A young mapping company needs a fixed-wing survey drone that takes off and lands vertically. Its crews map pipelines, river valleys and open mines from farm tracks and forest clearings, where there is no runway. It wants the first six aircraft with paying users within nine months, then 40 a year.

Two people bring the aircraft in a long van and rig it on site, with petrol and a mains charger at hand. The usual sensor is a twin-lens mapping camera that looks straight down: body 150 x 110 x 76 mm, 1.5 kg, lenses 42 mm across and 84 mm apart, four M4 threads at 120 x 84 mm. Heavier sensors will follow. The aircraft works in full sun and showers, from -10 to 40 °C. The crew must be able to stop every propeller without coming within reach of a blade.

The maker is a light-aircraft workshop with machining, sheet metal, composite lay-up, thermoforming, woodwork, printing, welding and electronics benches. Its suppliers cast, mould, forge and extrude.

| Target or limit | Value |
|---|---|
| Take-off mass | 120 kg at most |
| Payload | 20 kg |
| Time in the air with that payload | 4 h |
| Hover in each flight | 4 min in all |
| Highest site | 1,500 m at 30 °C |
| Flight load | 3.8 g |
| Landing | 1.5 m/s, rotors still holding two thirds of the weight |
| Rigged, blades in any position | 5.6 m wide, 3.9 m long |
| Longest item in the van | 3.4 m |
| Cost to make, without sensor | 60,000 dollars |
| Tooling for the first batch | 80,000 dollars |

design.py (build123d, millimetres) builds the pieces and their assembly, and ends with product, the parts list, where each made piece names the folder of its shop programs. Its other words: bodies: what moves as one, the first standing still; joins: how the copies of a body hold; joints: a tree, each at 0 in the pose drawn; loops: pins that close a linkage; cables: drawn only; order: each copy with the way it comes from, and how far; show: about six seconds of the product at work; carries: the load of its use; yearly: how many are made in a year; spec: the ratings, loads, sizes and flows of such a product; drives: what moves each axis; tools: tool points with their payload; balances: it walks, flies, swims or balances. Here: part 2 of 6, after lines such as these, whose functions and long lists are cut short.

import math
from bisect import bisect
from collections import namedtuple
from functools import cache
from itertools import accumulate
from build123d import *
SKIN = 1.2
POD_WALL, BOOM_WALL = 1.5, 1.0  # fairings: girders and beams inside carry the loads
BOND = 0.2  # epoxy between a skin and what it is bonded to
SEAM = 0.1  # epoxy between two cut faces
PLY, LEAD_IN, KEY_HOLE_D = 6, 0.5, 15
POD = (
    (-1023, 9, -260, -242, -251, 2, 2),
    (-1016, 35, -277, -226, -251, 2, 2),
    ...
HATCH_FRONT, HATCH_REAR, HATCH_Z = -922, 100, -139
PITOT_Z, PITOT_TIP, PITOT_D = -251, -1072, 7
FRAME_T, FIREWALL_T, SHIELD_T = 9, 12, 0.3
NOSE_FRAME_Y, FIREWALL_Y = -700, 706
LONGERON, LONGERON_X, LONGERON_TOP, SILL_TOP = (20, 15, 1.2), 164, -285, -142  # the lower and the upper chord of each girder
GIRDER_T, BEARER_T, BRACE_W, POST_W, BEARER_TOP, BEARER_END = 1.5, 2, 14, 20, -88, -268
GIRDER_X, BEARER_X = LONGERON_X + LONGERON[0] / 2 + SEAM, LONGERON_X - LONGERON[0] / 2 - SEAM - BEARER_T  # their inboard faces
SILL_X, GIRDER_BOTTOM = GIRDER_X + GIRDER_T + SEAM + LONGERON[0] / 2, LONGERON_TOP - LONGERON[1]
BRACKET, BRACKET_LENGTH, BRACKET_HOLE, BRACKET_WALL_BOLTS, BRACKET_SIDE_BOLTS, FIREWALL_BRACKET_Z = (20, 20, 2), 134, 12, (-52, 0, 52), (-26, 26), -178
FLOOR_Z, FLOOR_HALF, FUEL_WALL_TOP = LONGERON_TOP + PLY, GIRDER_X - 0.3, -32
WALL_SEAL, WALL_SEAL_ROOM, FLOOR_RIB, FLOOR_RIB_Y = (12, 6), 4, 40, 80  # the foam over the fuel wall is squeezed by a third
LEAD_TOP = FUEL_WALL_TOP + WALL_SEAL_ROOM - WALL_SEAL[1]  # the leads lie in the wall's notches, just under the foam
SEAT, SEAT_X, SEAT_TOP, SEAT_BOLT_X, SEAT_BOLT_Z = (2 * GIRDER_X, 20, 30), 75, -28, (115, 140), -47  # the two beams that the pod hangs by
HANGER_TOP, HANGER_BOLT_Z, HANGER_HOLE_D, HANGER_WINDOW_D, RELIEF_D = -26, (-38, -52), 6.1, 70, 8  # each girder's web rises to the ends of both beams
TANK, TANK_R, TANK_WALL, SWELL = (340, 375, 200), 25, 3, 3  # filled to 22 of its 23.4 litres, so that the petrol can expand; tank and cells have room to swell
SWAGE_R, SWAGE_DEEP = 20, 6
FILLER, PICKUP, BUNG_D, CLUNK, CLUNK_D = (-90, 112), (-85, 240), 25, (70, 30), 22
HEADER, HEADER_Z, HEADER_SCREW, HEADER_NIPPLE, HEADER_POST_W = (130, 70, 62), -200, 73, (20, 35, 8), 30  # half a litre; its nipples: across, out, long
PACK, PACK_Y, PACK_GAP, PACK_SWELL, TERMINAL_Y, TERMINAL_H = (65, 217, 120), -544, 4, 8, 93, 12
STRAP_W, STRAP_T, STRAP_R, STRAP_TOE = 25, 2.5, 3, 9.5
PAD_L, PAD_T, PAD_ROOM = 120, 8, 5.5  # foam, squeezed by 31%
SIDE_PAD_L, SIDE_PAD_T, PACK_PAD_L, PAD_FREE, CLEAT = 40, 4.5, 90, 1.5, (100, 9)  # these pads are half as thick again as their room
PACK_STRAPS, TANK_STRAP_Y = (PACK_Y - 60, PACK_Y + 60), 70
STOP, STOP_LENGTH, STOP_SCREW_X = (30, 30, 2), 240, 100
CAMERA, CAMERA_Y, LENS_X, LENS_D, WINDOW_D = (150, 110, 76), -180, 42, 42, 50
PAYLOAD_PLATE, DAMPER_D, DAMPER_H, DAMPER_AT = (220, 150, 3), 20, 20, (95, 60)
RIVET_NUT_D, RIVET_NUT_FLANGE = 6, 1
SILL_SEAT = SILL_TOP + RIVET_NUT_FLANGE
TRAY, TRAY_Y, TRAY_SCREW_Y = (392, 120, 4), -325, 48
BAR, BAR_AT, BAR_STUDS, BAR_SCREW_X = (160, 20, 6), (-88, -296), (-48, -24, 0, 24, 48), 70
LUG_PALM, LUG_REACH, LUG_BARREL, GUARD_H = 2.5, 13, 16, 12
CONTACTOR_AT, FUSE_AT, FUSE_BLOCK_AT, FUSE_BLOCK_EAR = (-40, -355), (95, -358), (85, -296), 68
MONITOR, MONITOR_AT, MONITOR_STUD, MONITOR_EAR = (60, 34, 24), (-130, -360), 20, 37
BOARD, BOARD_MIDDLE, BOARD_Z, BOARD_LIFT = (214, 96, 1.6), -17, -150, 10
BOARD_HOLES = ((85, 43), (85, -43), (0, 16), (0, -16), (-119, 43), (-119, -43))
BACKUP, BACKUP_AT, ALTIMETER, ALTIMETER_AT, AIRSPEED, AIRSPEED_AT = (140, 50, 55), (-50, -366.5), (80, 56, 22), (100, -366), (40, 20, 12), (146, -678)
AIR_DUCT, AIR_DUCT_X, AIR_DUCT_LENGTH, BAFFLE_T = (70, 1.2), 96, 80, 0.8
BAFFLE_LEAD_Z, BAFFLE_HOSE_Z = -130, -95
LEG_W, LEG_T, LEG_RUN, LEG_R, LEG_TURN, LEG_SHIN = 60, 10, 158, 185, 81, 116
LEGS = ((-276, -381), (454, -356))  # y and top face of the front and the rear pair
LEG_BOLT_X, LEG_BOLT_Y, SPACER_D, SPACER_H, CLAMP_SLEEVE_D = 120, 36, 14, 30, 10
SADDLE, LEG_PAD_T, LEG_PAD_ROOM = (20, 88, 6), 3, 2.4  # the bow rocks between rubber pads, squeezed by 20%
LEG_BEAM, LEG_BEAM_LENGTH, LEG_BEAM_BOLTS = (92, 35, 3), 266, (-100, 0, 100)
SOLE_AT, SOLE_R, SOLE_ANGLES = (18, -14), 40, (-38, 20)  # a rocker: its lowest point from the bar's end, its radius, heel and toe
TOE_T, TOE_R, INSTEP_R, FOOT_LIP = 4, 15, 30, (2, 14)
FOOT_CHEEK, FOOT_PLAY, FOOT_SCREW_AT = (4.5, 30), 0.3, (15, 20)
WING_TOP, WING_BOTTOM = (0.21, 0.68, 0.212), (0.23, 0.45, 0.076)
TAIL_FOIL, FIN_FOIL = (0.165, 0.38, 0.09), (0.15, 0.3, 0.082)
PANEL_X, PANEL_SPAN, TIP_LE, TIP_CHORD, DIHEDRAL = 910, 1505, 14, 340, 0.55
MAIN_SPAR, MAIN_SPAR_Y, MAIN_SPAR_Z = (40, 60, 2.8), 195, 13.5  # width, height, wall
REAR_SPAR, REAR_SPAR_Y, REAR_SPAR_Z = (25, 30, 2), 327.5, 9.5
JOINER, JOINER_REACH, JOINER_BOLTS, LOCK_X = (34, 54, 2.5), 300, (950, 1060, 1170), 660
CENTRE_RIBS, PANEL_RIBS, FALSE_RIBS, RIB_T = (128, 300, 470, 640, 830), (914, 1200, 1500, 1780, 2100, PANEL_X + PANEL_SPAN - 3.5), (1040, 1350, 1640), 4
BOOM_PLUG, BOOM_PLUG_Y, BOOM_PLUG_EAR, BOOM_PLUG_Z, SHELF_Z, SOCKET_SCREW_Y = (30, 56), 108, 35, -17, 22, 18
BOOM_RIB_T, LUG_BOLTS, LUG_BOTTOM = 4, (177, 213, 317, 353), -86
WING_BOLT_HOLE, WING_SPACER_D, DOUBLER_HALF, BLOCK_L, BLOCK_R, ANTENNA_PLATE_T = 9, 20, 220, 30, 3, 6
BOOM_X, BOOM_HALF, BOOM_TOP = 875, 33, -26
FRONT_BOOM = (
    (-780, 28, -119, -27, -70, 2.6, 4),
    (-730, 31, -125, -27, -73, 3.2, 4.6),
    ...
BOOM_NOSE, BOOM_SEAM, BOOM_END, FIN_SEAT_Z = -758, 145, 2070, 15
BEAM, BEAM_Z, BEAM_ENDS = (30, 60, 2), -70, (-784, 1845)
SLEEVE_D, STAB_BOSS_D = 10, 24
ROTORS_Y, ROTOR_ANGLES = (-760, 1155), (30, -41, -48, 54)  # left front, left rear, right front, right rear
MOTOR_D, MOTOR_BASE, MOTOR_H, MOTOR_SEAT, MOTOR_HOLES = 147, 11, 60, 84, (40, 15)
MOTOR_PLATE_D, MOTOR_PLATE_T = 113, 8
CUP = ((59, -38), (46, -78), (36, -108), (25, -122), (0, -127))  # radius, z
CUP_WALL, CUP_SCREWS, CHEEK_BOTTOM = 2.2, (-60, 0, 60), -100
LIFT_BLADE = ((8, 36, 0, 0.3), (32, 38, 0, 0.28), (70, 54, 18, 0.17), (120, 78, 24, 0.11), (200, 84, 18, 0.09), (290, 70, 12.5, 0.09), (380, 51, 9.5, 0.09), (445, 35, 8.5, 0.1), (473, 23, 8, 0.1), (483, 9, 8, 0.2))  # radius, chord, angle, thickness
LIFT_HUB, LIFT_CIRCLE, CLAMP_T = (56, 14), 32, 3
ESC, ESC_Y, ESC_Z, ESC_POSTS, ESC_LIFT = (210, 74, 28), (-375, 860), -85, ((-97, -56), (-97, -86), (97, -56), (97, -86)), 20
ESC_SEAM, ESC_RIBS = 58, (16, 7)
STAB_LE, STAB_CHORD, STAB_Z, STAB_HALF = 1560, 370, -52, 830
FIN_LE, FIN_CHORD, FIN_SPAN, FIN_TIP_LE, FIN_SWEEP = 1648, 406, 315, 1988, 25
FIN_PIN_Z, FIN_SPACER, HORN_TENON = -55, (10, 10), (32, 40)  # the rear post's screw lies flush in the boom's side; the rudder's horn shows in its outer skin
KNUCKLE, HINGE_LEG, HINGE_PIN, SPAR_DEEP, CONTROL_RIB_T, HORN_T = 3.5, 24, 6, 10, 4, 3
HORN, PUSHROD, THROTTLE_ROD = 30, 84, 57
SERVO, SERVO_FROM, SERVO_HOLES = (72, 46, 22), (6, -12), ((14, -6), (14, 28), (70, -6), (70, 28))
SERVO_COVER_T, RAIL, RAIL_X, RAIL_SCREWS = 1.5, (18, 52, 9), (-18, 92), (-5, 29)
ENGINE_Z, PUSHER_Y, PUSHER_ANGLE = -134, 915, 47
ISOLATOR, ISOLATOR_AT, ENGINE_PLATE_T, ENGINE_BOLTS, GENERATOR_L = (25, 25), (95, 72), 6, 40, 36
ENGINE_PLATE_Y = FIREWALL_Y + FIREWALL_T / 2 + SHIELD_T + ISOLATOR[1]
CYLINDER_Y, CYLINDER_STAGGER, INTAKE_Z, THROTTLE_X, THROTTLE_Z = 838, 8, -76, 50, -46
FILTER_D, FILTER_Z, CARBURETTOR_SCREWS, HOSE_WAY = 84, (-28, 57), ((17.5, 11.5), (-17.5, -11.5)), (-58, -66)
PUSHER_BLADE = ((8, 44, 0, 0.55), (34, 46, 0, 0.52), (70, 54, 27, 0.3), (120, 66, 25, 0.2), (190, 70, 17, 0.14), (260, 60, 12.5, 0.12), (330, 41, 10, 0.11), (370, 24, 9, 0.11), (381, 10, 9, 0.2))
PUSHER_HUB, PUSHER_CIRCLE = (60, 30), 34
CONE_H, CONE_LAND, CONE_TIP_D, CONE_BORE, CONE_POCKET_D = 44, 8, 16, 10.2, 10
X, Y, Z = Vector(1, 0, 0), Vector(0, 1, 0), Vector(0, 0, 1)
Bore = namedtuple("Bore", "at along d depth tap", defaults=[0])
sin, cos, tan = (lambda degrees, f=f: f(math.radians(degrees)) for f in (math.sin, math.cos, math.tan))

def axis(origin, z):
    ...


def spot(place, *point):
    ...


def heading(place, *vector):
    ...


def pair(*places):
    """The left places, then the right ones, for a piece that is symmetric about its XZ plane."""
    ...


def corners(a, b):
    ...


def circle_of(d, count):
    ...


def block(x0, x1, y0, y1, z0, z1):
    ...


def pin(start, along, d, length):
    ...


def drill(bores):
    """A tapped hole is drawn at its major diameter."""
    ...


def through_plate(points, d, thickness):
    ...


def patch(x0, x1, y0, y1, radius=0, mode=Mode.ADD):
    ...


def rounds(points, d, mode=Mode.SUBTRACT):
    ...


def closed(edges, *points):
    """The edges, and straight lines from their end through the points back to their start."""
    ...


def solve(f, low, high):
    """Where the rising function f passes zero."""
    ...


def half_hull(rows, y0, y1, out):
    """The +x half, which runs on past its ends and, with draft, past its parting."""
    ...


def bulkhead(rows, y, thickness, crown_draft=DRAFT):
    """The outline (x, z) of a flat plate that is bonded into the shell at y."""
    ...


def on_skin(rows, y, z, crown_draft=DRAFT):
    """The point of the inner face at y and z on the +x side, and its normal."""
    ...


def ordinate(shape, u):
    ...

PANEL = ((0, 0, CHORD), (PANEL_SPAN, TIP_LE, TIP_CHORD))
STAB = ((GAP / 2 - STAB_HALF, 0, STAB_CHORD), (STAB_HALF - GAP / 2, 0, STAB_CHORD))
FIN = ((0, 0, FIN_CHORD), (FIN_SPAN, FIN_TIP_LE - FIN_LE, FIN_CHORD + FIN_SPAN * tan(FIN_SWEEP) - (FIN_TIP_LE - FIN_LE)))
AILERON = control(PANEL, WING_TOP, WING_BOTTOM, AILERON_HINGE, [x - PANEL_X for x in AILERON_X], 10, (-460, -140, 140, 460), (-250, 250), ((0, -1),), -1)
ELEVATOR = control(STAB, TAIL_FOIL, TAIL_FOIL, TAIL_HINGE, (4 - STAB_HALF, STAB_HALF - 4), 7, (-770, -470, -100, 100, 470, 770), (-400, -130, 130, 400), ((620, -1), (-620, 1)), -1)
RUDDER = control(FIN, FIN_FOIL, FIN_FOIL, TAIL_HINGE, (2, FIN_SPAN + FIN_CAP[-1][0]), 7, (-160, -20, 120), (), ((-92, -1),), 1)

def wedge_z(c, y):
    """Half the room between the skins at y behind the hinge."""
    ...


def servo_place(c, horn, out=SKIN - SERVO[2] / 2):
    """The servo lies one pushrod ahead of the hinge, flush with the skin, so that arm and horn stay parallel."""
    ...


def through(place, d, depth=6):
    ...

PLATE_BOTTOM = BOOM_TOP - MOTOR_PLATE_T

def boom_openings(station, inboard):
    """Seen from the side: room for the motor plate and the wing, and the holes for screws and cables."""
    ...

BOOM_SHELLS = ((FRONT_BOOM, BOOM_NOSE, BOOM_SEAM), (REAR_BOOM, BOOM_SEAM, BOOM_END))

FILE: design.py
@cache
def boom_half(station):
    """Station 0 is the front shell with its saddle, 1 the rear one with fin root and ventral fin."""
    rows, y0, y1 = BOOM_SHELLS[station]
    with BuildPart() as half:
        add(half_hull(rows, y0, y1, BOOM_WALL))
        add(block(BOND, 50, y0 + BOND, y1 - BOND, -300, FIN_SEAT_Z if station else 100), mode=Mode.INTERSECT)
        add(half_hull(rows, y0, y1, 0), mode=Mode.SUBTRACT)
    return half.part


@cache
def trimmed_boom_half(station, inboard):
    with BuildPart() as half:
        add(boom_half(station))
        extrude(Plane.YZ * boom_openings(station, inboard), amount=60, both=True, mode=Mode.SUBTRACT)
    return half.part


@cache
def make_boom_shell(station, hand, inboard):
    with BuildPart() as shell:
        add(trimmed_boom_half(station, inboard))
        if hand < 0:
            mirror(about=Plane.YZ, mode=Mode.REPLACE)
    return shell.part


def cup_wall():
    """Adds the motor fairing's bowl, about the motor's axis."""
    for wall, top, mode in ((0, BOOM_TOP - 0.5, Mode.ADD), (CUP_WALL, BOOM_TOP + 1, Mode.SUBTRACT)):
        points = [Vector(max(r - wall, 0), z + wall * (r < 30)) for r, z in CUP]
        bowl = Edge.make_spline(points, [Vector(-0.3, -1), Vector(-1, 0)])
        revolve(Plane.XZ * Face(closed([bowl], Vector(0, top), Vector(points[0].X, top))), Axis.Z, mode=mode)


def cup_screws(angles):
    return [axis(Vector(cos(a), sin(a), 0) * CUP[0][0] + Z * (BOOM_TOP - MOTOR_PLATE_T / 2), Vector(cos(a), sin(a), 0)) for a in angles]


NOSE_CUP_SCREWS = (0, -60, -120, 180)


@cache
def make_nose_cup():
    """Comes up from below and closes the boom's nose."""
    with BuildPart() as cup:
        cup_wall()
        with BuildSketch(Plane.XZ.offset(-1)):
            add(bulkhead(FRONT_BOOM, ROTORS_Y[0] + 30, 0))
            offset(amount=BOOM_WALL + 1)
            patch(-BOOM_HALF - 0.6, BOOM_HALF + 0.6, BEAM_Z, 0)
            patch(-20, 20, CUP[-1][1] - 10, BEAM_Z)
        extrude(amount=-80, mode=Mode.SUBTRACT)
        drill([through(p, 3.4) for p in cup_screws(NOSE_CUP_SCREWS)])
    return cup.part


@cache
def make_motor_cheek():
    """Two of them meet round the rear motor plate and lie against the boom's sides."""
    with BuildPart() as cheek:
        cup_wall()
        add(block(0.25, 70, -70, 70, CHEEK_BOTTOM, 0), mode=Mode.INTERSECT)
        add(block(-1, BOOM_HALF + 0.4, -70, 70, -140, PLATE_BOTTOM), mode=Mode.SUBTRACT)
        drill([through(p, 3.4) for p in cup_screws(CUP_SCREWS)])
    return cheek.part


# ================================================================ legs

FOOT_X = LEG_RUN + LEG_R * sin(LEG_TURN) + LEG_SHIN * cos(LEG_TURN)
LEG_DROP = LEG_R * (1 - cos(LEG_TURN)) + LEG_SHIN * sin(LEG_TURN)
FOOT_AT, SHIN = Pos(FOOT_X, 0, -LEG_DROP), Rot(0, LEG_TURN - 90, 0)
FOOT_SCREWS = [SHIN * axis((-LEG_T / 2, way * FOOT_SCREW_AT[0], FOOT_SCREW_AT[1]), -X) for way in (1, -1)]
LEG_BORES = [Bore(p.position, -heading(p, Z), 3.3, 8, 4) for p in pair(*(FOOT_AT * screw for screw in FOOT_SCREWS))]


@cache
def make_leg_bow():
    with BuildPart() as leg:
        with BuildLine(Plane.XZ) as path:
            Line((0, 0), (LEG_RUN, 0))
            JernArc((LEG_RUN, 0), (1, 0), LEG_R, -LEG_TURN)
            Line((LEG_RUN + LEG_R * sin(LEG_TURN), -LEG_R * (1 - cos(LEG_TURN))), (FOOT_X, -LEG_DROP))
        with BuildSketch(Plane.YZ):
            RectangleRounded(LEG_W, LEG_T, 2)
        sweep(path=path.line)
        mirror(about=Plane.YZ)
        drill(LEG_BORES)
    return leg.part


@cache
def make_foot_pad():
    """A nylon skid, its sole left bare and its toe turned up: the foot slides outward on it, so that the bow can spring. The bar's end stands in its slot."""
    on_shin = lambda out, up: tuple(spot(SHIN, out, 0, up))[::2]
    heel, toe = ((SOLE_AT[0] + SOLE_R * sin(a), SOLE_AT[1] + SOLE_R * (1 - cos(a))) for a in SOLE_ANGLES)
    inner, outer, (cheek, high), (lip, low) = -LEG_T / 2, LEG_T / 2 + FOOT_PLAY, FOOT_CHEEK, FOOT_LIP
    with BuildPart() as pad:
        with BuildSketch(Plane.XZ):
            with BuildLine():
                Polyline(heel, *(on_shin(*p) for p in ((inner - cheek, 2), (inner - cheek, high), (inner, high), (inner, 0), (outer, 0), (outer, low), (outer + lip, low))))
                RadiusArc(on_shin(outer + lip, low), (toe[0], toe[1] + TOE_T), -INSTEP_R)
                Line((toe[0], toe[1] + TOE_T), toe)
                RadiusArc(toe, heel, SOLE_R)
            make_face()
        extrude(amount=LEG_W / 2, both=True)
        with BuildSketch():
            patch(-LEG_W, toe[0], -LEG_W / 2, LEG_W / 2, TOE_R)
        extrude(amount=LEG_W, both=True, mode=Mode.INTERSECT)
        drill([through(p * Pos(0, 0, cheek), 4.5, cheek + 1) for p in FOOT_SCREWS])
    return pad.part


@cache
def make_leg_saddle():
    """Two of them clamp the bow, with their bolts beside it: no hole weakens the spring"""
    with BuildPart() as saddle:
        with BuildSketch():
            RectangleRounded(*SADDLE[:2], 6)
            rounds([(0, way * LEG_BOLT_Y) for way in (1, -1)], 6.6)
        extrude(amount=SADDLE[2] / 2, both=True)
    return saddle.part


@cache
def make_leg_pad():
    """Drawn at its free thickness, into the bow"""
    with BuildPart() as pad:
        with BuildSketch():
            RectangleRounded(SADDLE[0], LEG_W - 4, 2)
        extrude(amount=LEG_PAD_T / 2, both=True)
    return pad.part


# ================================================================ control surfaces


def nose_spar_section(c):
    back = c.bevel + 8
    half = [(KNUCKLE, 3.5), (c.bevel, wedge_z(c, c.bevel) - SEAM), (back, wedge_z(c, back) - SEAM)]
    return [*((y, -z) for y, z in half), *half[::-1]]


def rear_spar_section(c):
    half = [(y, wedge_z(c, y) - BOND) for y in (-KNUCKLE - SPAR_DEEP, -KNUCKLE)]
    return [*((y, -z) for y, z in half), *half[::-1]]


def hinge_bores(c, way):
    return [Bore((x, way * KNUCKLE, 0), Y * way, HINGE_PIN + 0.1, 22) for x in c.hinges]


def strip(c, outline, x0, x1):
    """Adds a sawn strip along the hinge line, with its ends in the line of flight."""
    extrude(Plane.YZ.offset(x0 - 20) * Face(Wire.make_polygon(outline)), amount=x1 - x0 + 40, dir=X)
    for x, way in ((x0, 1), (x1, -1)):
        split(bisect_by=Plane((x, 0, 0), z_dir=Vector(cos(c.skew), -sin(c.skew), 0) * way))


@cache
def make_nose_spar(c):
    with BuildPart() as spar:
        strip(c, nose_spar_section(c), -c.length / 2, c.length / 2)
        drill(hinge_bores(c, 1))
    return spar.part


def rear_spar_ends(c):
    """From the panel's first rib to its last."""
    ends = {AILERON: (PANEL_RIBS[0] + PLY / 2 + 0.5 - PANEL_X, PANEL_SPAN - 0.5), ELEVATOR: (-STAB_HALF, STAB_HALF), RUDDER: (0, FIN_SPAN - 12.5)}[c]
    return [(x - c.hinge.position.X) / cos(c.skew) for x in ends]


@cache
def make_rear_spar(c):
    with BuildPart() as spar:
        strip(c, rear_spar_section(c), *rear_spar_ends(c))
        drill(hinge_bores(c, -1))
    return spar.part


@cache
def make_control_skin(c, slotted):
    """Drawn from the trailing edge forward. The two skins are bonded to each other along that edge."""
    width = (c.chord - c.bevel) / cos(c.wedge)
    along = lambda ahead: (c.chord - ahead * cos(c.wedge)) * tan(c.skew)
    with BuildPart() as skin:
        with BuildSketch():
            Polygon(*[(way * c.length / 2 + along(ahead), -ahead) for way, ahead in ((-1, width), (1, width), (1, 0.3), (-1, 0.3))], align=None)
            for x, _ in c.horns * slotted:
                patch(x - HORN_T / 2 - 0.3, x + HORN_T / 2 + 0.3, -width - 1, -width + 32, mode=Mode.SUBTRACT)
            for x, _ in c.horns * (c == RUDDER and not slotted):
                patch(x - HORN_T / 2 - 0.3, x + HORN_T / 2 + 0.3, *((y + way * 0.4 - c.chord) / cos(c.wedge) for y, way in zip(HORN_TENON, (-1, 1))), mode=Mode.SUBTRACT)
        extrude(amount=SKIN / 2, both=True)
    return skin.part


@cache
def make_control_rib(c):
    """In the line of flight, from the nose spar aft."""
    front, back = c.bevel + 8 + SEAM + CONTROL_RIB_T / 2 * abs(sin(c.skew)), c.chord - 1.6 / tan(c.wedge)
    half = [(y / cos(c.skew), wedge_z(c, y + CONTROL_RIB_T / 2 * abs(sin(c.skew))) - SEAM) for y in (front, back)]
    with BuildPart() as rib:
        with BuildSketch():
            Polygon(*((y, -z) for y, z in half), *half[::-1], align=None)
        extrude(amount=CONTROL_RIB_T / 2, both=True)
    return rib.part


HORN_BORE = Bore((0, HORN, HORN_T / 2), -Z, 2.5, HORN_T + 3, 3)


@cache
def make_horn(c):
    """A rib that reaches out through the skin to the pushrod."""
    front, back = c.bevel + 8 + SEAM, c.chord - 30
    room = lambda y: wedge_z(c, y) - SEAM
    with BuildPart() as horn:
        with BuildSketch():
            Polygon((front, -room(front)), (back, -room(back)), (back, room(back)), (front + 20, room(front + 20)), (3.5, HORN + 3.5), (-3.5, HORN - 3.5), (front, room(front) + 3), align=None)
            rounds([(0, HORN)], 11, Mode.ADD)
            if c == RUDDER:
                patch(*HORN_TENON, -wedge_z(c, HORN_TENON[0]) - SKIN, 0)
        extrude(amount=HORN_T / 2, both=True)
        drill([HORN_BORE])
    return horn.part


SERVO_COVER_MIDDLE = sum(RAIL_SCREWS) / 2
RAIL_BORES = through_plate([(0, y - SERVO_COVER_MIDDLE) for y in RAIL_SCREWS], 2.1, RAIL[2])


@cache
def make_servo_cover():
    with BuildPart() as cover:
        with BuildSketch():
            patch(RAIL_X[0] - 8, RAIL_X[1] + 8, SERVO_COVER_MIDDLE - 33, SERVO_COVER_MIDDLE + 30, 6)
            patch(-3, 3, -16, 16, 2.5, Mode.SUBTRACT)
            rounds([*SERVO_HOLES, *((x, y) for x in RAIL_X for y in RAIL_SCREWS)], 3.4)
        extrude(amount=SERVO_COVER_T / 2, both=True)
    return cover.part


@cache
def make_servo_rail():
    with BuildPart() as rail:
        with BuildSketch():
            RectangleRounded(*RAIL[:2], 2)
        extrude(amount=RAIL[2] / 2, both=True)
        drill(RAIL_BORES)
    return rail.part


SERVO_RIB_X = RAIL_X[0] - RAIL[0] / 2 - SEAM - RIB_T / 2


def servo_rib_x(horn):
    return horn[0] + horn[1] * SERVO_RIB_X


def skin_z(panel, shape, x, y):
    """How far the skin's inside lies from a panel's chord plane."""
    (x0, le0, c0), (x1, le1, c1) = panel
    t = (x - x0) / (x1 - x0)
    chord = c0 + t * (c1 - c0)
    return chord * ordinate(shape, (y - le0 - t * (le1 - le0)) / chord)


@cache
def make_servo_rib(c):
    """Ties the rail beside the servo's arm to the hinge spar and to both skins"""
    panel, *shapes = {AILERON: (PANEL, WING_TOP, WING_BOTTOM), ELEVATOR: (STAB, TAIL_FOIL, TAIL_FOIL), RUDDER: (FIN, FIN_FOIL, FIN_FOIL)}[c]
    back, front = -KNUCKLE - SPAR_DEEP - SEAM, servo_place(c, c.horns[0]).position.Y + SERVO_FROM[1] + 2

    def room(y, sign, shape):
        past = lambda p: sign * p.Z + SEAM - skin_z(panel, shape, p.X, p.Y)
        return sign * min(solve(lambda z: past(spot(c.hinge, servo_rib_x(c.horns[0]) + way * RIB_T / 2, y, sign * z)), 0, 60) for way in (1, -1))

    upper, lower = ([(y, c.face * room(y, sign, shape)) for y in (front + (back - front) * k / 8 for k in range(9))] for sign, shape in zip((1, -1), shapes))
    with BuildPart() as rib:
        with BuildSketch():
            with BuildLine():
                Spline(*upper)
                Line(upper[-1], lower[-1])
                Spline(*lower[::-1])
                Line(lower[0], upper[0])
            make_face()
        extrude(amount=RIB_T / 2, both=True)
    return rib.part


# ================================================================ propellers and lift motors, bought


def propeller(blade, hub, circle, screws, hand):
    """Adds two blades and their hub, which stands on z = 0. Hand 1 turns anticlockwise seen from +z and blows toward -z."""
    sections = []
    for radius, chord, angle, thick in blade:
        lead, trail = Vector(0.45 * chord, -0.2 * chord * thick), Vector(-0.55 * chord, -0.2 * chord * thick)
        faces = [Edge.make_bezier(lead, Vector(0.3 * chord, rise * chord * thick), Vector(-0.15 * chord, 0.8 * rise * chord * thick), trail) for rise in (0.8, -0.7)]
        sections.append(Plane.YZ.offset(radius) * (Pos(0, hub[1] / 2) * Rot(0, 0, angle) * Wire(faces)))
    one = Solid.make_loft(sections, ruled=True)
    for solid in (Rot(0, 0, 90) * pin((0, 0, 0), Z, *hub), one, Rot(0, 0, 180) * one):
        add(solid)
    if hand < 0:
        mirror(about=Plane.XZ, mode=Mode.REPLACE)
    drill([Bore((0, 0, 0), Z, 10.1, hub[1] + 1), *(Bore((x, y, 0), Z, 5.5, hub[1] + 1) for x, y in circle_of(circle, screws))])


@cache
def make_lift_propeller(hand):
    with BuildPart() as prop:
        propeller(LIFT_BLADE, LIFT_HUB, LIFT_CIRCLE, 4, hand)
    return prop.part


@cache
def make_pusher_propeller():
    with BuildPart() as prop:
        propeller(PUSHER_BLADE, PUSHER_HUB, PUSHER_CIRCLE, 6, 1)
    return prop.part


@cache
def make_motor_stator():
    with BuildPart() as stator:
        add([pin((0, 0, 0), Z, MOTOR_D - 1, MOTOR_BASE), pin((0, 0, 0), Z, 100, 16), pin((0, 0, 0), Z, 42, 52)])
        with BuildSketch(Plane.XY.offset(20)):
            Circle(46)
            Circle(38, mode=Mode.SUBTRACT)
            with PolarLocations(56, 24):
                Rectangle(22, 8)
            with PolarLocations(30, 6):
                Rectangle(22, 6)
        extrude(amount=30)
        drill([Bore((0, 0, 52), -Z, 15.1, 46), *(Bore((x, y, 0), Z, 6, 14) for x, y in corners(*MOTOR_HOLES))])
    return stator.part


@cache
def make_motor_bell():
    r = MOTOR_D / 2
    with BuildPart() as bell:
        with BuildSketch(Plane.XZ):
            Polygon((0, 6.1), (7.5, 6.1), (7.5, 52.1), (14, 52.1), (14, 66), (r - 5.5, MOTOR_H - 4), (r - 5.5, MOTOR_BASE + 1), (r, MOTOR_BASE + 1), (r, MOTOR_H), (r - 3, MOTOR_H + 2), (24, 73), (22, MOTOR_SEAT), (5, MOTOR_SEAT), (5, MOTOR_SEAT + 10), (0, MOTOR_SEAT + 10), align=None)
        revolve(axis=Axis.Z)
        with BuildSketch(Plane.XY.offset(MOTOR_H - 6)):
            with PolarLocations(48, 6, 30):
                Trapezoid(40, 26, 68, rotation=90)
        extrude(amount=30, mode=Mode.SUBTRACT)
        drill([Bore((x, y, MOTOR_SEAT), -Z, 5, 11) for x, y in circle_of(LIFT_CIRCLE, 4)])
    return bell.part


@cache
def make_clamp_plate(circle, screws):
    with BuildPart() as plate:
        with BuildSketch():
            Circle(circle / 2 + 9)
            rounds([(0, 0)], 10.2)
            rounds(circle_of(circle, screws), 5.5)
        extrude(amount=CLAMP_T / 2, both=True)
    return plate.part


@cache
def make_starter_cone():
    """Clamps the pusher, centred on the crank's spigot. The hand-held starter's rubber cup centres on it and grips in the screws' pockets."""
    r, bore = PUSHER_HUB[0] / 2, CONE_BORE / 2
    with BuildPart() as cone:
        with BuildSketch(Plane.XZ):
            Polygon((bore, 0), (r, 0), (r, CONE_LAND), (CONE_TIP_D / 2, CONE_H), (bore, CONE_H), align=None)
        revolve(axis=Axis.Z)
        drill([Bore((x, y, CONE_H), -Z, d, depth) for x, y in circle_of(PUSHER_CIRCLE, 6) for d, depth in ((CONE_POCKET_D, CONE_H - CLAMP_T), (5.5, CONE_H + 1))])
    return cone.part


@cache
def make_controller():
    """Its back lies on z = 0, with its length along X and its ribbed top toward +Y. A seam parts each end cap from the body."""
    length, height, depth = ESC
    with BuildPart() as case:
        with BuildSketch():
            RectangleRounded(length, height, 5)
        extrude(amount=4)
        with BuildSketch():
            RectangleRounded(length - 30, height, 4)
        extrude(amount=depth)
        with BuildSketch(Plane.XY.offset(depth)):
            with GridLocations(0, 8, 1, 8):
                Rectangle(length, 4.5)
        extrude(amount=-9, mode=Mode.SUBTRACT)
        with BuildSketch(Plane.XY.offset(4)):
            with Locations((0, height / 2)), GridLocations(ESC_RIBS[0], 0, ESC_RIBS[1], 1):
                Rectangle(ESC_RIBS[0] / 2, 5)
        extrude(amount=depth, mode=Mode.SUBTRACT)
        for x in (ESC_SEAM, -ESC_SEAM):
            add(block(x - 0.75, x + 0.75, -height, height, 4, depth) - block(x - 1, x + 1, 1 - height / 2, height / 2 - 1, 0, depth - 10), mode=Mode.SUBTRACT)
        drill([Bore((y, z - ESC_Z, 0), Z, 4.5, 5) for y, z in ESC_POSTS])
    return case.part


# ================================================================ inside the pod

# y of the frames and webs that carry the leg beams, and of the frames that hang from the wing beams
LEG_FRAMES, LEG_WEBS = ([y + way * (LEG_BEAM[0] + FRAME_T) / 2 for (y, _), way in zip(LEGS, ways)] for ways in ((-1, 1), (1, -1)))
SEAT_FRAMES = [y + way * (SEAT[1] + FRAME_T) / 2 for y, way in ((MAIN_SPAR_Y, -1), (REAR_SPAR_Y, 1))]
FRAMES_Y = (NOSE_FRAME_Y, LEG_FRAMES[0], *SEAT_FRAMES, LEG_FRAMES[1])
LEG_BEAM_BOLT_Z = 22
TANK_TOP, TANK_FRONT = FLOOR_Z + TANK[2], SEAT_FRAMES[1] - FRAME_T / 2 - BOND - TANK[1]
DUCT_TOP, DUCT_Z = SEAT_TOP - SEAT[2] - 2, SEAT_TOP - SEAT[2] - 10  # cables pass between the wing beams and the tank
SEAT_BOLTS = [side * x for side in (1, -1) for x in SEAT_BOLT_X]
FUEL_WALL_Y, FUEL_BRACKET_Z = TANK_FRONT - SWELL - PLY / 2, (FLOOR_Z + SILL_TOP) / 2
COAX_WAY = (203, -246)  # sealed round the whip antenna's lead
REAR_WINDOW = (125, FLOOR_Z + 12, DUCT_TOP)
HEADER_BORES = through_plate([(0, HEADER_Z + way * HEADER_SCREW) for way in (1, -1)], 4.5, FRAME_T)


def plate(sketch, thickness):
    extrude(sketch, amount=thickness / 2, both=True)


def girder_ways(bearer=False):
    """Cuts a frame's mortises for longerons, girder webs and sills, and behind the tank for the engine bearers."""
    (width, height, _), play = LONGERON, 0.15
    for side in (1, -1):
        ways = [(LONGERON_X - width / 2, GIRDER_X, GIRDER_BOTTOM, LONGERON_TOP), (GIRDER_X, GIRDER_X + GIRDER_T, GIRDER_BOTTOM, SILL_TOP), (GIRDER_X, SILL_X + width / 2, SILL_TOP - height, SILL_TOP)]
        for x0, x1, z0, z1 in ways + [(BEARER_X, BEARER_X + BEARER_T, GIRDER_BOTTOM, BEARER_TOP)] * bearer:
            patch(side * (x0 - play), side * (x1 + play), z0 - play, z1 + play, mode=Mode.SUBTRACT)


@cache
def make_pod_frame(k):
    y, top = FRAMES_Y[k], (HATCH_Z - 12, HATCH_Z - 12, SEAT_TOP - 1, -19, -8)[k]
    with BuildPart() as former:
        with BuildSketch() as outline:
            add(bulkhead(POD, y, FRAME_T))
            patch(-300, 300, top, 200, mode=Mode.SUBTRACT)
            if k == 0:
                patch(-GIRDER_X, GIRDER_X, FLOOR_Z, 100, mode=Mode.SUBTRACT)
                rounds([(x, -325) for x in (-100, -35, 35, 100)], 46)
            elif k == 1:  # its upper beam carries the power tray
                patch(-GIRDER_X, GIRDER_X, top - 10, SILL_SEAT)
                patch(-148, 148, FLOOR_Z + 4, SILL_SEAT - 24, 30, Mode.SUBTRACT)
            elif k == 2:
                patch(-GIRDER_X - GIRDER_T, GIRDER_X + GIRDER_T, LONGERON_TOP, TANK_TOP - TANK_R, mode=Mode.SUBTRACT)
                patch(-GIRDER_X, GIRDER_X, FLOOR_Z, TANK_TOP + SWELL, TANK_R, Mode.SUBTRACT)
                patch(-58, 58, TANK_TOP - 20, DUCT_TOP, 6, Mode.SUBTRACT)
            elif k == 3:
                patch(-REAR_WINDOW[0], *REAR_WINDOW, 20, Mode.SUBTRACT)
            else:  # its post carries the header tank
                for side in (1, -1):
                    patch(side * HEADER_POST_W / 2, side * REAR_WINDOW[0], *REAR_WINDOW[1:], 20, Mode.SUBTRACT)
            if k in (2, 3):
                rounds([(x, -322) for x in (-100, -35, 35, 100)], 36)
                rounds([(x, SEAT_BOLT_Z) for x in SEAT_BOLTS], 6.6)
            if k in (1, 4):
                rounds([(x, LEGS[k > 1][1] + SPACER_H + LEG_BEAM_BOLT_Z) for x in LEG_BEAM_BOLTS], 6.6)
            for side in (1, -1) * (k == 4):
                patch(side * GIRDER_X, side * 300, GIRDER_BOTTOM - 0.15, SILL_TOP + 0.15, mode=Mode.SUBTRACT)
            girder_ways(k > 2)
        plate(outline.sketch, FRAME_T)
        if k == 4:
            drill(HEADER_BORES)
    return former.part


@cache
def make_leg_web(k):
    """Holds the other flange of a leg beam, against the drag of a drifting landing."""
    with BuildPart() as web:
        with BuildSketch() as outline:
            add(bulkhead(POD, LEG_WEBS[k], FRAME_T))
            patch(-300, 300, LONGERON_TOP - SEAM, 200, mode=Mode.SUBTRACT)
            girder_ways(k == 1)
            rounds([(x, LEGS[k][1] + SPACER_H + LEG_BEAM_BOLT_Z) for x in LEG_BEAM_BOLTS], 6.6)
        plate(outline.sketch, FRAME_T)
    return web.part


@cache
def make_fuel_frame():
    """With the fuel wall and the hatch's former it shuts the tank's bay off from cells and switchgear."""
    with BuildPart() as dam:
        with BuildSketch() as outline:
            add(bulkhead(POD, FUEL_WALL_Y, PLY, 0))
            patch(-300, 300, FUEL_WALL_TOP, 200, mode=Mode.SUBTRACT)
            patch(-GIRDER_X, GIRDER_X, LONGERON_TOP - SEAM, 0, mode=Mode.SUBTRACT)
            rounds([COAX_WAY], PLY)
            girder_ways()
        plate(outline.sketch, PLY)
    return dam.part


FORMER_FOOT = FUEL_WALL_TOP + WALL_SEAL_ROOM
WALL_SEAL_LENGTH = 2 * math.floor(on_skin(POD, FUEL_WALL_Y + WALL_SEAL[0] / 2, FORMER_FOOT, 0)[0].X - BOND)


@cache
def make_hatch_former():
    """Bonded into the hatch, it carries the fuel wall on to the crown; its foam closes over the leads."""
    with BuildPart() as former:
        with BuildSketch() as outline:
            add(bulkhead(POD, FUEL_WALL_Y, PLY, 0))
            patch(-300, 300, -400, FORMER_FOOT, mode=Mode.SUBTRACT)
        plate(outline.sketch, PLY)
    return former.part


def bracket_bolts(face_x, z):
    """Where the bolts of a pair of brackets pass through their wall."""
    return [(side * (face_x - BRACKET_HOLE), z + up) for side in (1, -1) for up in BRACKET_WALL_BOLTS]


BOARD_SCREWS = [(x, BOARD_Z + z) for x, z in BOARD_HOLES]
WALL_NOTCHES = (*((side * x, width, d) for side in (1, -1) for x, width, d in ((160, 49, 8), (128, 6.6, 6), (18, 4.6, 4))), (0, 15.6, 3), (34, 4.6, 3), (49, 4.6, 4), (-45.3, 10.2, 5))  # x, width, the leads' diameter
FUEL_WALL_BORES = [*through_plate(bracket_bolts(GIRDER_X, FUEL_BRACKET_Z), 4.5, PLY), *through_plate(BOARD_SCREWS, 3.4, PLY)]

@cache
def make_fuel_wall():
    """Bolted between the girders, it is also the tank's front stop."""
    with BuildPart() as wall:
        with BuildSketch() as outline:
            patch(-FLOOR_HALF, FLOOR_HALF, FLOOR_Z + SEAM, FUEL_WALL_TOP, 1)
            for x, width, d in WALL_NOTCHES:
                patch(x - width / 2, x + width / 2, LEAD_TOP - d - 0.3, 0, d / 2, Mode.SUBTRACT)
        plate(outline.sketch, PLY)
        drill(FUEL_WALL_BORES)
    return wall.part


BAFFLE_Y = FRAMES_Y[-1] + FRAME_T / 2 + SEAM + BAFFLE_T / 2
BAFFLE_WAYS = ((-45.3, BAFFLE_LEAD_Z, 11), (49, BAFFLE_LEAD_Z, 5), (HEADER_NIPPLE[0], BAFFLE_HOSE_Z, 7))  # x, z and diameter; filled round the leads with fuel-proof sealant


@cache
def make_air_baffle():
    """Closes the pod's whole section behind the rear leg frame: the scoops' air leaves only by the ducts, and the tank's bay is shut off from the engine's."""
    with BuildPart() as baffle:
        with BuildSketch() as outline:
            add(bulkhead(POD, BAFFLE_Y, BAFFLE_T))
            for side in (1, -1):
                patch(side * (BEARER_X - 0.15), side * (BEARER_X + BEARER_T + 0.15), GIRDER_BOTTOM - 0.15, BEARER_TOP + 0.15, mode=Mode.SUBTRACT)
            rounds([(x, LEGS[1][1] + SPACER_H + LEG_BEAM_BOLT_Z) for x in LEG_BEAM_BOLTS] + [(b.at[0], b.at[1]) for b in HEADER_BORES], KEY_HOLE_D)
            for x, z, d in BAFFLE_WAYS:
                rounds([(x, z)], d)
        plate(outline.sketch, BAFFLE_T)
    return baffle.part


UNIT, UNIT_SCREW_X, UNITS_AT = (80, 60, 30), 47, ((-72, -250), (72, -250))  # ignition and generator unit, on the firewall
VALVE, VALVE_SCREW_X, VALVE_Z = (44, 30, 26), 29, -130
FIREWALL_HOLES, GROMMET_D = ((-40, -205), (40, -205), HOSE_WAY), 22
ISOLATORS = [(x, ENGINE_Z + z) for x, z in corners(*ISOLATOR_AT)]
FIREWALL_BOLTS = bracket_bolts(BEARER_X, FIREWALL_BRACKET_Z)
FIREWALL_PILOTS = [(x + way * UNIT_SCREW_X, z) for x, z in UNITS_AT for way in (1, -1)] + [(way * VALVE_SCREW_X, VALVE_Z) for way in (1, -1)]
FIREWALL_BORES = [bore for points, d in ((ISOLATORS, 6.6), (FIREWALL_BOLTS, 4.5), (FIREWALL_PILOTS, 3)) for bore in through_plate(points, d, FIREWALL_T)]


def firewall_outline(inset):
    with BuildSketch() as outline:
        add(bulkhead(POD, FIREWALL_Y + inset, FIREWALL_T))
        if inset:
            rounds(ISOLATORS, 6.6)
            rounds(FIREWALL_BOLTS, 4.5)
        rounds(FIREWALL_HOLES, GROMMET_D)
        rounds([(side * AIR_DUCT_X, ENGINE_Z) for side in (1, -1)], AIR_DUCT[0] + 0.3)
    return outline.sketch


@cache
def make_firewall():
    with BuildPart() as wall:
        plate(firewall_outline(0), FIREWALL_T)
        drill(FIREWALL_BORES)
    return wall.part


@cache
def make_heat_shield():
    with BuildPart() as shield:
        plate(firewall_outline(12), SHIELD_T)
    return shield.part


def box_section(width, height, wall, radius):
    with BuildSketch() as tube:
        RectangleRounded(width, height, radius)
        if radius > wall:
            RectangleRounded(width - 2 * wall, height - 2 * wall, radius - wall, mode=Mode.SUBTRACT)
        else:
            Rectangle(width - 2 * wall, height - 2 * wall, mode=Mode.SUBTRACT)
    return tube.sketch


def angle_section(width, height, wall):
    return Face(Wire.make_polygon([(0, 0), (width, 0), (width, wall), (wall, wall), (wall, height), (0, height)]))


LONGERON_ENDS = (FRAMES_Y[0] - FRAME_T / 2, FRAMES_Y[-1] + FRAME_T / 2)


TRAY_SCREWS = [(x, TRAY_Y + y) for x, y in corners(SILL_X, TRAY_SCREW_Y)]
CHORD_NUTS = {"Longeron": PACK_STRAPS, "Sill": (TRAY_Y - TRAY_SCREW_Y, TRAY_Y + TRAY_SCREW_Y, TANK_STRAP_Y)}  # y of their rivet nuts


def chord_bores(name):
    return [Bore((y - LONGERON_ENDS[0], 0, LONGERON[1] / 2), -Z, RIVET_NUT_D, 6) for y in CHORD_NUTS[name]]


@cache
def make_chord(name):
    with BuildPart() as tube:
        extrude(Plane.YZ * box_section(*LONGERON, LONGERON[2]), amount=LONGERON_ENDS[1] - LONGERON_ENDS[0])
        drill(chord_bores(name))
    return tube.part


def braced_bay(*quad):
    """Four windows round two crossed braces."""
    points = [Vector(p) for p in quad]
    with BuildSketch() as bay:
        add(Face(Wire.make_polygon(points)))
        for a, b in zip(points, points[2:]):
            with Locations((a + b) / 2):
                Rectangle((b - a).length + 2 * BRACE_W, BRACE_W, rotation=math.degrees(math.atan2((b - a).Y, (b - a).X)), mode=Mode.SUBTRACT)
        fillet(bay.vertices(), 3)
    return bay.sketch


HANGER_BOLTS = [(y, z) for y in (MAIN_SPAR_Y, REAR_SPAR_Y) for z in HANGER_BOLT_Z]
GIRDER_BORES = through_plate(HANGER_BOLTS, HANGER_HOLE_D, GIRDER_T)


@cache
def make_girder_web():
    """Lap-bonded to longeron and sill. Its hanger is bolted to both wing beams, so packs, payload, tank and legs hang by metal alone."""
    low, high, half = LONGERON_TOP, SILL_TOP - LONGERON[1], POST_W / 2
    wall_front = FUEL_WALL_Y - PLY / 2
    bays = ((FRAMES_Y[0] + half, FRAMES_Y[1] - half), (FRAMES_Y[1] + half, wall_front - BRACKET[1] - 2), (FUEL_WALL_Y + half, FRAMES_Y[2] - half), (FRAMES_Y[3] + half, FRAMES_Y[4] - half))
    with BuildPart() as web:
        with BuildSketch() as outline:
            patch(*LONGERON_ENDS, GIRDER_BOTTOM, SILL_TOP)
            for y0, y1 in bays:
                add(braced_bay((y0, low), (y1, low), (y1, high), (y0, high)), mode=Mode.SUBTRACT)
            hanger = (SEAT_FRAMES[0] + FRAME_T / 2 + BOND, SEAT_FRAMES[1] - FRAME_T / 2 - BOND)
            patch(*hanger, high, HANGER_TOP, 3)
            rounds([(y, SILL_TOP + RELIEF_D / 2 - 0.5) for y in hanger], RELIEF_D)
            rounds([(sum(hanger) / 2, z) for z in ((low + high) / 2, (SILL_TOP + HANGER_TOP) / 2)], HANGER_WINDOW_D)
            rounds([(wall_front - BRACKET_HOLE, FUEL_BRACKET_Z + up) for up in BRACKET_SIDE_BOLTS], 4.5)
        plate(outline.sketch, GIRDER_T)
        drill(GIRDER_BORES)
    return web.part


@cache
def make_engine_bearer():
    """Mortised into the last two frames, lap-bonded to the longeron and bolted to the firewall."""
    front, knee, back, high = FRAMES_Y[3] - FRAME_T / 2 + 0.5, LONGERON_ENDS[1], FIREWALL_Y - FIREWALL_T / 2, BEARER_TOP - POST_W
    with BuildPart() as bearer:
        with BuildSketch() as outline:
            Polygon((front, GIRDER_BOTTOM), (knee, GIRDER_BOTTOM), (back - SEAM, BEARER_END), (back - SEAM, BEARER_TOP), (front, BEARER_TOP), align=None)
            for y0, y1, low in ((front + POST_W, knee - 16, GIRDER_BOTTOM), (knee + 6, back - BRACKET[1] - 2, BEARER_END)):
                add(braced_bay((y0, GIRDER_BOTTOM + POST_W), (y1, low + POST_W), (y1, high), (y0, high)), mode=Mode.SUBTRACT)
            rounds([(back - BRACKET_HOLE, FIREWALL_BRACKET_Z + up) for up in BRACKET_SIDE_BOLTS], 4.5)
        plate(outline.sketch, BEARER_T)
    return bearer.part


BRACKET_BORES = [*(Bore((x, BRACKET_HOLE, 0), Z, 4.5, 5) for x in BRACKET_WALL_BOLTS), *(Bore((x, 0, BRACKET_HOLE), Y, 4.5, 5) for x in BRACKET_SIDE_BOLTS)]


@cache
def make_wall_bracket():
    with BuildPart() as bracket:
        extrude(Plane.YZ * angle_section(*BRACKET), amount=BRACKET_LENGTH / 2, both=True)
        drill(BRACKET_BORES)
    return bracket.part


@cache
def make_air_duct():
    with BuildPart() as duct:
        with BuildSketch():
            Circle(AIR_DUCT[0] / 2)
            Circle(AIR_DUCT[0] / 2 - AIR_DUCT[1], mode=Mode.SUBTRACT)
        extrude(amount=AIR_DUCT_LENGTH)
    return duct.part


LEG_BEAM_BORES = [
    *(Bore((x, y, 0), Z, 8.7, 8) for x, y in corners(LEG_BOLT_X, LEG_BOLT_Y)),
    *(Bore((x, -way * LEG_BEAM[0] / 2, LEG_BEAM_BOLT_Z), Y * way, 6.6, 8) for x in LEG_BEAM_BOLTS for way in (1, -1)),
]


@cache
def make_leg_beam():
    width, height, wall = LEG_BEAM
    with BuildPart() as beam:
        with BuildSketch(Plane.YZ):
            patch(-width / 2, width / 2, 0, height)
            patch(wall - width / 2, width / 2 - wall, wall, height, mode=Mode.SUBTRACT)
        extrude(amount=LEG_BEAM_LENGTH / 2, both=True)
        drill(LEG_BEAM_BORES)
    return beam.part


def turned(steps, bore):
    """Adds a bush along z: steps are (diameter, length) from z = 0, each end with a lead-in."""
    ends = [0, *accumulate(length for _, length in steps)]
    side = [(d / 2, z) for (d, _), a, b in zip(steps, ends, ends[1:]) for z in (a, b)]
    (r0, _), (r1, top) = side[0], side[-1]
    outline = [(bore / 2, 0), (r0 - LEAD_IN, 0), (r0, LEAD_IN), *side[1:-1], (r1, top - LEAD_IN), (r1 - LEAD_IN, top), (bore / 2, top)]
    revolve(Plane.XZ * Face(Wire.make_polygon(outline)), Axis.Z)


BUSHES = {
    "leg spacer": (((SPACER_D, SPACER_H - LEG_PAD_ROOM - SADDLE[2]),), 6.6),
    "clamp sleeve": (((CLAMP_SLEEVE_D, LEG_T + 2 * LEG_PAD_ROOM),), 6.6),
    "boom sleeve": (((SLEEVE_D - 0.1, BEAM[0]),), 6.6),
    "fin spacer": ((FIN_SPACER,), 5.5),
    "stabilizer sleeve": (((STAB_BOSS_D, BOOM_X - BEAM[0] / 2 - STAB_HALF), (SLEEVE_D - 0.1, BEAM[0])), 6.6),
    "main spacer": (((WING_SPACER_D, MAIN_SPAR_Z - MAIN_SPAR[1] / 2 - SEAT_TOP),), WING_BOLT_HOLE),
    "rear spacer": (((WING_SPACER_D, REAR_SPAR_Z - REAR_SPAR[1] / 2 - SEAT_TOP),), WING_BOLT_HOLE),
    "pitot bush": (((30, 3), (11, 16)), PITOT_D + 0.1),
}


@cache
def make_bush(name):
    with BuildPart() as bush:
        turned(*BUSHES[name])
    return bush.part


SEAT_BORES = [
    *(Bore((side * SEAT_X, 0, SEAT[2] / 2), -Z, 6.8, SEAT[2] + 5, 8) for side in (1, -1)),
    *(Bore((x, -SEAT[1] / 2, SEAT_BOLT_Z - SEAT_TOP + SEAT[2] / 2), Y, 5, SEAT[1] + 4, 6) for x in SEAT_BOLTS),
    *(Bore((side * SEAT[0] / 2, 0, z - SEAT_TOP + SEAT[2] / 2), -X * side, 5, 22, 6) for side in (1, -1) for z in HANGER_BOLT_Z),
]


@cache
def make_wing_beam():
    """Bridges the tank, from the wing's bolts to the girders' hangers; the frame beside it takes the side loads."""
    with BuildPart() as beam:
        Box(*SEAT)
        drill(SEAT_BORES)
    return beam.part


# Each strap: half width and height inside, its screws' distance from the middle, and the level that it stands on
Strap = namedtuple("Strap", "half height screw z")
STRAPS = {
    "pack": Strap(2 * PACK[0] + 1.5 * PACK_GAP + PACK_SWELL, PACK[2] + PAD_ROOM, LONGERON_X, FLOOR_Z),
    "tank": Strap(TANK[0] / 2 + SWELL, TANK_TOP + PAD_ROOM - SILL_SEAT, SILL_X, SILL_SEAT),
    "backup": Strap(BACKUP[0] / 2 + SWELL, BACKUP[2] + PAD_ROOM, BACKUP[0] / 2 + 17, FLOOR_Z),
}
STRAPS_AT = [*(("pack", 0, y) for y in PACK_STRAPS), ("tank", 0, TANK_STRAP_Y), ("backup", *BACKUP_AT)]
STOPS = (*((PACK_Y + way * (PACK[1] / 2 + SWELL), way) for way in (-1, 1)), (FUEL_WALL_Y - PLY / 2, -1))  # y, and the way its foot points
STOP_SCREW_Y = 19
STRAP_SCREWS = {kind: [(x + side * STRAPS[name].screw, y) for name, x, y in STRAPS_AT if name == kind for side in (1, -1)] for kind in STRAPS}
STOP_SCREWS = [(side * STOP_SCREW_X, y + way * STOP_SCREW_Y) for y, way in STOPS for side in (1, -1)]
DAMPERS = [(x, CAMERA_Y + y) for x, y in corners(*DAMPER_AT)]
FLOOR_INSERTS = STRAP_SCREWS["backup"] + STOP_SCREWS + DAMPERS


@cache
def make_floor(k):
    """Between two frames: 0 carries the packs, 1 camera, autopilot and radio, 1 and 2 the tank."""
    y0, y1 = FRAMES_Y[k] + FRAME_T / 2 + BOND, FRAMES_Y[k + 1] - FRAME_T / 2 - BOND
    with BuildPart() as floor:
        with BuildSketch() as outline:
            patch(-FLOOR_HALF, FLOOR_HALF, y0, y1, 4)
            windows = ([(PACK_Y, 70)], [(20, 35), (115, 35)], [((y0 + y1) / 2, 45)])[k]
            for x in (-65, 65):
                for middle, half in windows:
                    patch(x - 45, x + 45, middle - half, middle + half, 20, Mode.SUBTRACT)
            if k == 0:
                with Locations(ALTIMETER_AT):
                    RectangleRounded(ALTIMETER[0] - 24, ALTIMETER[1] - 20, 6, mode=Mode.SUBTRACT)
                rounds(STRAP_SCREWS["pack"], 10)
            if k == 1:
                patch(-72, 72, CAMERA_Y - 32, CAMERA_Y + 70, 20, Mode.SUBTRACT)
                patch(-120, 120, y0 + 14, CAMERA_Y - 88, 12, Mode.SUBTRACT)
            if k < 2:
                rounds([p for p in FLOOR_INSERTS if y0 < p[1] < y1], 5)
        plate(outline.sketch, PLY)
    return floor.part


@cache
def make_floor_rib():
    """Bonded under the packs' floor, from longeron to longeron."""
    half = LONGERON_X - LONGERON[0] / 2 - 0.5
    with BuildPart() as rib:
        with BuildSketch() as outline:
            Polygon((half, 0), (-half, 0), (-half, -LONGERON[1]), (-half / 2, -FLOOR_RIB), (half / 2, -FLOOR_RIB), (half, -LONGERON[1]), align=None)
        plate(outline.sketch, PLY)
    return rib.part


@cache
def make_strap(name):
    half, height, screw, _ = STRAPS[name]
    a, b, foot = half + STRAP_T / 2, height + STRAP_T / 2, screw + STRAP_TOE
    with BuildPart() as strap:
        with BuildLine(Plane.XZ) as path:
            FilletPolyline((-foot, STRAP_T / 2), (-a, STRAP_T / 2), (-a, b), (a, b), (a, STRAP_T / 2), (foot, STRAP_T / 2), radius=STRAP_R + STRAP_T / 2)
        with BuildSketch(Plane.YZ.offset(-foot)):
            patch(-STRAP_W / 2, STRAP_W / 2, 0, STRAP_T)
        sweep(path=path.line)
        drill([Bore((side * screw, 0, 0), Z, 4.5, STRAP_T + 1) for side in (1, -1)])
    return strap.part


@cache
def make_pad(length, thickness, width=STRAP_W):
    """Drawn at its free thickness, into what it presses on."""
    with BuildPart() as pad:
        with BuildSketch() as outline:
            RectangleRounded(length, width, 3)
        plate(outline.sketch, thickness)
    return pad.part


@cache
def make_cleat():
    with BuildPart() as cleat:
        with BuildSketch() as outline:
            RectangleRounded(*CLEAT, 2)
        plate(outline.sketch, PLY)
    return cleat.part


STOP_BORES = [Bore((side * STOP_SCREW_X, STOP_SCREW_Y, 0), Z, 4.5, 5) for side in (1, -1)]


@cache
def make_end_stop():
    with BuildPart() as stop:
        extrude(Plane.YZ * angle_section(*STOP), amount=STOP_LENGTH / 2, both=True)
        drill(STOP_BORES)
    return stop.part


TANK_BORES = [Bore((x, y - TANK_FRONT - TANK[1] / 2, TANK[2] / 2), -Z, BUNG_D, 14) for x, y in (FILLER, PICKUP)]


def tank_body(inset):
    with BuildPart() as body:
        Box(*(size - 2 * inset for size in TANK))
        fillet(body.edges(), TANK_R - inset)
        for z in (-1, 1):  # crossed swages stiffen roof and floor
            middle = Z * z * (TANK[2] / 2 + SWAGE_R - SWAGE_DEEP)
            for way, radius in ((X, SWAGE_R + 1), (Y, SWAGE_R)):
                add(pin(middle - way * 200, way, 2 * (radius + inset), 400), mode=Mode.SUBTRACT)
    return body.part


@cache
def make_tank():
    with BuildPart() as tank:
        add(tank_body(0))
        add(tank_body(TANK_WALL), mode=Mode.SUBTRACT)
        drill(TANK_BORES)
    return tank.part


CAMERA_SCREWS = corners(60, 42)


@cache
def make_payload_plate():
    with BuildPart() as carrier:
        with BuildSketch() as outline:
            RectangleRounded(*PAYLOAD_PLATE[:2], 12)
            rounds([(side * LENS_X, 0) for side in (1, -1)], WINDOW_D)
            rounds([*corners(*DAMPER_AT), *CAMERA_SCREWS], 4.5)
        plate(outline.sketch, PAYLOAD_PLATE[2])
    return carrier.part


BAR_SCREWS = [(BAR_AT[0] + side * BAR_SCREW_X, BAR_AT[1]) for side in (1, -1)]
BAR_WAYS = [1 if x else -1 for x in BAR_STUDS]  # the packs' lead comes from the front, the four branches leave aft
POWER_SCREWS = [(x + side * ear, y) for (x, y), ear in ((CONTACTOR_AT, 37), (FUSE_AT, 54), (FUSE_BLOCK_AT, FUSE_BLOCK_EAR), (MONITOR_AT, MONITOR_EAR)) for side in (1, -1)]


@cache
def make_tray():
    """Insulates the lift rail's switchgear. It lies on both sills and on a frame, ahead of the payload's bay."""
    with BuildPart() as tray:
        with BuildSketch() as outline:
            patch(-TRAY[0] / 2, TRAY[0] / 2, TRAY_Y - TRAY[1] / 2, TRAY_Y + TRAY[1] / 2, 10)
            rounds([*TRAY_SCREWS, *BAR_SCREWS, *POWER_SCREWS], 4.5)
        plate(outline.sketch, TRAY[2])
    return tray.part


BAR_BORES = [Bore((x, 0, BAR[2] / 2), -Z, 5, BAR[2] + 4, 6) for x in BAR_STUDS]
BAR_HOLES = through_plate([(side * BAR_SCREW_X, 0) for side in (1, -1)], 4.5, BAR[2])


@cache
def make_bus_bar():
    with BuildPart() as bar:
        with BuildSketch() as outline:
            RectangleRounded(*BAR[:2], 3)
        plate(outline.sketch, BAR[2])
        drill([*BAR_BORES, *BAR_HOLES])
    return bar.part


@cache
def make_bar_guard():
    """Covers the bar; the lugs' sleeved barrels stand in its slots."""
    with BuildPart() as guard:
        with BuildSketch() as outline:
            RectangleRounded(BAR[0] + 8, BAR[1] + 16, 6)
            for x, way in zip(BAR_STUDS, BAR_WAYS):
                patch(x - 7.5, x + 7.5, way * (LUG_REACH - 7), way * 40, 6, Mode.SUBTRACT)
            rounds([(side * BAR_SCREW_X, 0) for side in (1, -1)], 4.5)
        plate(outline.sketch, TRAY[2])
    return guard.part


@cache
def make_supply_board():
    with BuildPart() as board:
        with BuildSketch():
            with Locations((BOARD_MIDDLE, 0)):
                Rectangle(*BOARD[:2])
            rounds(BOARD_HOLES, 3.2)
        extrude(amount=BOARD[2])
    return board.part


THROTTLE_SERVO_Y = ENGINE_PLATE_Y + ENGINE_PLATE_T + SERVO[2] / 2
CARBURETTOR_Y = THROTTLE_SERVO_Y + THROTTLE_ROD
THROTTLE_SERVO_BORES = through_plate([(THROTTLE_X - x, THROTTLE_Z - ENGINE_Z - y) for x, y in SERVO_HOLES], 3.4, ENGINE_PLATE_T)


@cache
def make_engine_plate():
    """Drawn about the crank's axis."""
    with BuildPart() as mount:
        with BuildSketch() as outline:
            RectangleRounded(2 * ISOLATOR_AT[0] + 28, 2 * ISOLATOR_AT[1] + 28, 14)
            patch(-36, THROTTLE_X - 8, 40, THROTTLE_Z - ENGINE_Z + 15, 6)
            patch(THROTTLE_X - 5, THROTTLE_X + 16, 52, 140, 5, Mode.SUBTRACT)
            patch(-65, 65, -140, -56, 12, Mode.SUBTRACT)
            for side in (1, -1):
                patch(side * 56, side * 150, -46, 46, 30, Mode.SUBTRACT)
            rounds([(0, 0)], 60)
            rounds([(HOSE_WAY[0], HOSE_WAY[1] - ENGINE_Z)], GROMMET_D)
            rounds([*corners(*ISOLATOR_AT), *corners(ENGINE_BOLTS, ENGINE_BOLTS)], 6.6)
        plate(outline.sketch, ENGINE_PLATE_T)
        drill(THROTTLE_SERVO_BORES)
    return mount.part


# ================================================================ inside the wing

BOOM_RIB_X = BEAM[0] / 2 + BOOM_RIB_T / 2 + SEAM
POWER_WAY, SIGNAL_WAY = (64, 156, -11, SHELF_Z + PLY + SEAM, 12), (243, 292, -1, 23, 10)
wing_bolt_bores = lambda height: through_plate([(side * SEAT_X, 0) for side in (1, -1)], WING_BOLT_HOLE, height)
MAIN_SPAR_BORES = [*wing_bolt_bores(MAIN_SPAR[1]), *(Bore((side * LOCK_X, 0, -MAIN_SPAR[1] / 2), Z, 6.6, 8) for side in (1, -1))]
REAR_SPAR_BORES = wing_bolt_bores(REAR_SPAR[1])
